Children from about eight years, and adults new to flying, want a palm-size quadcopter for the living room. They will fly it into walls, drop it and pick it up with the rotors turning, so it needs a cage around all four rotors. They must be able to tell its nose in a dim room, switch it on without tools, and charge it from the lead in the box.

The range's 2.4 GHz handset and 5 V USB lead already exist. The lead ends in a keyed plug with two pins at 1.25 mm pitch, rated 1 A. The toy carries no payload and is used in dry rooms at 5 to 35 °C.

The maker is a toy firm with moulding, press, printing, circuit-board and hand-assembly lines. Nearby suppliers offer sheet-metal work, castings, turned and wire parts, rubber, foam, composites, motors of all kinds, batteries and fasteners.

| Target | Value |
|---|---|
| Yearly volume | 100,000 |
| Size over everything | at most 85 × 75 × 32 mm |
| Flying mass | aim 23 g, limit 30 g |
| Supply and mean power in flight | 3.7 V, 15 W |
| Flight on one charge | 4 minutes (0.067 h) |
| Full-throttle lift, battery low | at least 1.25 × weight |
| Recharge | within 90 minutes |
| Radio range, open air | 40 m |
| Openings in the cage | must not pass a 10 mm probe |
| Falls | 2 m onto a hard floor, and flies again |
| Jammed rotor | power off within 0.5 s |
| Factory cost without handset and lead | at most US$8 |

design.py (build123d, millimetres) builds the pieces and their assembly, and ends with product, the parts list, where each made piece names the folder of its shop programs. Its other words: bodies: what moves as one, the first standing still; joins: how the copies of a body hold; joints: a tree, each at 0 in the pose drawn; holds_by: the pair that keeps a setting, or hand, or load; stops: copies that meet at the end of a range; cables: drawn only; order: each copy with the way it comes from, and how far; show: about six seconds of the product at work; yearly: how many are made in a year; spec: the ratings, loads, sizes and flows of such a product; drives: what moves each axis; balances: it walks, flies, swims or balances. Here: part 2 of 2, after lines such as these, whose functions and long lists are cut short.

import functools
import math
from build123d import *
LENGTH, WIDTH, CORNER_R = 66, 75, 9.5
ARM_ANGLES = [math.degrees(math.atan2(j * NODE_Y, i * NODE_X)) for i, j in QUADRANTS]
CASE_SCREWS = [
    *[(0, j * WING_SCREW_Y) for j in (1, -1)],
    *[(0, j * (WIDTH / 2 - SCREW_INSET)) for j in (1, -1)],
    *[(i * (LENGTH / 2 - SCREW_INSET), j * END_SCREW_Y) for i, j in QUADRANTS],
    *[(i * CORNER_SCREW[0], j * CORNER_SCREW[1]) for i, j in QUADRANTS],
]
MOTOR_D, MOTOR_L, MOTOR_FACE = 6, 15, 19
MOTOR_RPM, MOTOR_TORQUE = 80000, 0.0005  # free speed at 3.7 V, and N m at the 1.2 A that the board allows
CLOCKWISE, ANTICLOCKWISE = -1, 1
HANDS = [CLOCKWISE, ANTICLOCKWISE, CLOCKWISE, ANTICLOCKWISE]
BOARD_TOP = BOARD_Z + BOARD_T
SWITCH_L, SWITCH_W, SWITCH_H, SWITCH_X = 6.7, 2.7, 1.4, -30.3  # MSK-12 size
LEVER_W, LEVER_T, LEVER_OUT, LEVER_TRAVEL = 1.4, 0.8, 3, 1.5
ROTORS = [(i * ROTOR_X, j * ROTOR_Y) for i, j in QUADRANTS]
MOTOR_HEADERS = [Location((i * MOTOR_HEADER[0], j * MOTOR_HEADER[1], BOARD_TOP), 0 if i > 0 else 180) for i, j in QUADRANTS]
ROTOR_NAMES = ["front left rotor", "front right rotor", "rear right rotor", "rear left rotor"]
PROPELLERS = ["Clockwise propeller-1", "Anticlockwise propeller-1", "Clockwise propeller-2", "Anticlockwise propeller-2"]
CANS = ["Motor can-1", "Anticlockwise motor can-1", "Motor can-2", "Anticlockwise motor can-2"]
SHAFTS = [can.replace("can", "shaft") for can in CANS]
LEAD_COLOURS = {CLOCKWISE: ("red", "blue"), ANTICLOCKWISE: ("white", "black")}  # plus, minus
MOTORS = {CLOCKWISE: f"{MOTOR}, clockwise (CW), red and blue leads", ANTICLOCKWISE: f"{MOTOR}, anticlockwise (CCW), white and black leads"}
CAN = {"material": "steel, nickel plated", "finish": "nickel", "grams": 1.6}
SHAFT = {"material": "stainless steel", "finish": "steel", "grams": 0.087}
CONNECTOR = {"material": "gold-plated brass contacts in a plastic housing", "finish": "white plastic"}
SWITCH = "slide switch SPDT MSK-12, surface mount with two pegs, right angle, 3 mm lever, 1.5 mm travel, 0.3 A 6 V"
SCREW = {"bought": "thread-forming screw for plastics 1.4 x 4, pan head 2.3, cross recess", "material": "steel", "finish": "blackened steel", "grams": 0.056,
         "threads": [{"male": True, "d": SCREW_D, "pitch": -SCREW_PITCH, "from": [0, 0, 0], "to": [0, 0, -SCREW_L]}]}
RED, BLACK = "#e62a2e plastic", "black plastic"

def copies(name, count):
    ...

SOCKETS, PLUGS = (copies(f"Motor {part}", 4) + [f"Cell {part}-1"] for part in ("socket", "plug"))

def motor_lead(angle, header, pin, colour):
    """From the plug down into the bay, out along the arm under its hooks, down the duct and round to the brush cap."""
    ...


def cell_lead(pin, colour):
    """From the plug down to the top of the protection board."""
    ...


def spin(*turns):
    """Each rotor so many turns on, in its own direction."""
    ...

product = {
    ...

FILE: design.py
    "pieces": {
        "Lower shell": {"folder": "lower_shell", "material": "PA6", "finish": RED},  # nylon fills the thin bars and bears crashes
        "Upper shell": {"folder": "upper_shell", "material": "PA6", "finish": RED},
        "Clockwise propeller": {"folder": "clockwise_propeller", "material": "PP", "finish": BLACK},
        "Anticlockwise propeller": {"folder": "anticlockwise_propeller", "material": "PP", "finish": BLACK},
        "Lens": {"folder": "lens", "material": "PC", "finish": "clear"},
        "Foot pad": {"folder": "foot_pad", "material": "foam", "finish": "black rubber"},
        "Cell cushion": {"folder": "cell_cushion", "material": "foam", "finish": "black rubber"},
        "Flight board": {"folder": "flight_board", "material": "FR4", "finish": "green plastic"},
        "Motor can": {"bought": MOTORS[CLOCKWISE], **CAN},  # the brushes of each kind are set for its own direction
        "Motor shaft": {"bought": MOTORS[CLOCKWISE], **SHAFT},
        "Anticlockwise motor can": {"bought": MOTORS[ANTICLOCKWISE], **CAN},
        "Anticlockwise motor shaft": {"bought": MOTORS[ANTICLOCKWISE], **SHAFT},
        "Motor socket": {"bought": "keyed two-pin header, Pico-EZmate size, 1.2 mm pitch, surface mount, 3 A", **CONNECTOR, "grams": 0.03},
        "Motor plug": {"bought": "keyed two-pin plug, Pico-EZmate size, 3 A, crimped to the motor's leads", **CONNECTOR, "grams": 0.02},
        "Cell socket": {"bought": "keyed three-pin high-current header, Pico-EZmate size, 1.2 mm pitch, surface mount, 5 A", **CONNECTOR, "grams": 0.04},
        "Cell plug": {"bought": "keyed three-pin high-current plug, Pico-EZmate size, 5 A, crimped to the cell's leads", **CONNECTOR, "grams": 0.03},
        "Cell": {"bought": "lithium polymer pouch cell 901824, 3.7 V, 280 mAh, 20 C, with protection board and 10k thermistor", "material": "foil pouch, lithium polymer", "finish": "silver foil", "grams": 7.5},
        "Head lamp": {"bought": "LED 3 mm, red, 2 V 20 mA", "material": "epoxy", "finish": "clear", "grams": 0.1},
        "Switch body": {"bought": SWITCH, "material": "zinc steel", "finish": "zinc steel", "grams": 0.08},
        "Switch lever": {"bought": SWITCH, "material": "pom", "finish": "light grey plastic", "grams": 0.01},
        "Charging socket": {"bought": "keyed two-pin header, 1.25 mm pitch, right angle, 1 A", "material": "PA6", "finish": BLACK, "grams": 0.08},
        "Aerial": {"bought": "formed wire aerial 0.5 x 29, 2.4 GHz", "material": "tinned hard copper wire", "finish": "tin", "grams": 0.05},
        "Board screw": SCREW,
        "Case screw": SCREW,
    },
    "bodies": {
        "frame": ["Lower shell-1"],
        **{name: [shaft, propeller] for name, shaft, propeller in zip(ROTOR_NAMES, SHAFTS, PROPELLERS)},
        "switch lever": ["Switch lever-1"],
    },
    "joins": [
        *[[can, "Lower shell-1", "press"] for can in CANS],  # on four crush ribs, down to their feet
        *[[propeller, shaft, "press"] for propeller, shaft in zip(PROPELLERS, SHAFTS)],  # on three flats; the lattice keeps it captive
        *[[pad, "Lower shell-1", "glue"] for pad in copies("Foot pad", 4)],  # self-adhesive
        *[[cushion, "Cell-1", "glue"] for cushion in copies("Cell cushion", 2)],  # self-adhesive; drawn free, though squeezed by a third
        *[[part, "Flight board-1", "solder"] for part in ("Head lamp-1", "Switch body-1", "Charging socket-1", "Aerial-1", *SOCKETS)],
        *[[plug, socket, "press"] for plug, socket in zip(PLUGS, SOCKETS)],  # friction lock
    ],
    "joints": [  # each rotor is driven one way only, though its hinge turns both ways
        *[{"name": name, "type": "hinge", "on": "frame", "moves": name, "at": [x, y, MOTOR_FACE], "axis": [0, 0, 1]} for name, (x, y) in zip(ROTOR_NAMES, ROTORS)],
        {"name": "power", "type": "slide", "on": "frame", "moves": "switch lever", "at": [SWITCH_X, 0, BOARD_TOP + SWITCH_H / 2], "axis": [0, 1, 0],
         "range": [0, LEVER_TRAVEL], "holds_by": ["Switch lever-1", "Switch body-1"]},  # by the switch's own detent; on is to the left
    ],
    "stops": [{"joint": "power", "at": end, "between": ["Switch lever-1", "Switch body-1"]} for end in (0, LEVER_TRAVEL)],
    # Estimated, with 18 % lost in the lattices and 0.12 ohm in the cell: hover at 38700 rpm, 0.33 mN m and 0.77 A;
    # full throttle at 3.7 V is 46000 rpm and 1.1 A, and lifts 1.42 times the weight (1.28 at 3.5 V). The board's current limit sets the peak.
    "drives": [{"joint": name, "by": [can, shaft], "rated": MOTOR_TORQUE, "peak": MOTOR_TORQUE, "speed": 6 * MOTOR_RPM, "brake": False}
               for name, can, shaft in zip(ROTOR_NAMES, CANS, SHAFTS)],
    "balances": True,
    # Rails. VBAT: the cell, 3.7 V, good for 5.6 A; 3.2 A in hover, 4.9 A at most, by thin-walled AWG 26 leads and a 5 A plug to J1.
    #        The cell's own board cuts it off on a short, overcharge or deep discharge; the third lead is its thermistor.
    #        VUSB: 5 V at the tail socket J6, from which U5 charges the cell to 4.2 V at 0.26 A (0.9 C; 0.3 to 0.5 W through its heat pad), between 0 and 45 C and with a timer.
    #        The charger lights the tail lamp D10 while it charges, with the switch on or off. The controller senses VUSB and then locks the motors out.
    #        VSW: VBAT behind the slide switch SW1, 80 mA; the motors' current does not pass the switch.
    #        +3V0: regulator U4 on VSW, 45 mA, for controller U1, inertial sensor U2 and radio U3 with its wire aerial on J7.
    # Motors: each between VBAT and its own MOSFET Q1 to Q4 (5 A) with a flyback diode, by two leads through duct and arm to a 3 A plug in J2 to J5.
    #        The controller reads each one's shunt, R16 to R19, in every pulse, and shortens the pulses to hold the mean to 1.2 A.
    #        A jammed rotor shows as pulses of over 3 A; after 0.2 s of them all four stop.
    # Lamps: the head lamp D9 and four chip lamps D5 to D8, each behind a resistor. The sensor is read over I2C, the radio over SPI.
    # Stop: with the switch off, resistors hold all four gates low. There are no brakes or encoders.
    # The controller ramps the motors up, cuts them at zero throttle or 3 V, and lands without a signal; its firmware is left out
    "cables": [
        *[motor_lead(angle, header, pin, colour) for angle, header, hand in zip(ARM_ANGLES, MOTOR_HEADERS, HANDS) for pin, colour in enumerate(LEAD_COLOURS[hand])],
        *[cell_lead(pin, colour) for pin, colour in enumerate(("red", "yellow", "black"))],
    ],
    "order": [
        {"put": ["Lower shell-1"]},
        # Each motor's leads are held taut along its can by their plug, over the duct; then they are pressed under the hooks and laid outward
        *[{"put": [can, shaft], "from": [0, 0, 1], "travel": 25} for can, shaft in zip(CANS, SHAFTS)],
        {"put": ["Cell-1"], "from": [0, 0, 1], "travel": 25},  # its leads are laid out over the housing's wall
        {"put": copies("Cell cushion", 2), "from": [0, 0, 1], "travel": 8},
        {"group": "electronics", "steps": [  # all soldering is done here, without the cell
            {"put": ["Flight board-1"]},
            {"put": SOCKETS, "from": [0, 0, 1], "travel": 5},
            {"put": ["Switch body-1", "Switch lever-1"], "from": [0, 0, 1], "travel": 5},
            {"put": ["Charging socket-1", "Head lamp-1"], "from": [0, 0, -1], "travel": 6},
            {"put": ["Aerial-1"], "from": [0, 0, 1], "travel": 6},
            {"put": ["Lens-1"], "from": [1, 0, 0], "travel": 8},
        ]},
        {"put": ["@electronics"], "from": [0, 0, 1], "travel": 12},
        {"put": copies("Board screw", 2), "from": [0, 0, 1], "travel": 10},
        {"put": copies("Motor plug", 4), "from": [0, 0, 1], "travel": 2},  # the leads fold into the board's open notches, and have 3 mm of slack
        {"put": ["Cell plug-1"], "from": [0, 0, 1], "travel": 2},  # the board is dead until now
        {"put": PROPELLERS, "from": [0, 0, 1], "travel": 10},
        {"put": ["Upper shell-1"], "from": [0, 0, 1], "travel": 12},
        {"put": copies("Case screw", len(CASE_SCREWS)), "from": [0, 0, -1], "travel": 25},
        {"put": copies("Foot pad", 4), "from": [0, 0, -1], "travel": 5},
    ],
    "show": [
        {"move": {"power": LEVER_TRAVEL}, "seconds": 0.5},
        {"light": True, "seconds": 0.5},
        {"move": spin(1, 1, 1, 1), "seconds": 1, "steady": True},  # spool up
        {"move": spin(5, 5, 5, 5), "seconds": 1.5, "steady": True},  # climb
        {"move": spin(7, 7, 9, 9), "seconds": 1.2, "steady": True},  # pitch forward
        {"move": spin(11, 9, 13, 11), "seconds": 1.2, "steady": True},  # yaw
    ],
    "spec": {"size": [None, WIDTH, None], "grams": 23, "volts": 3.7, "watts": 15, "run_hours": 0.067},
}
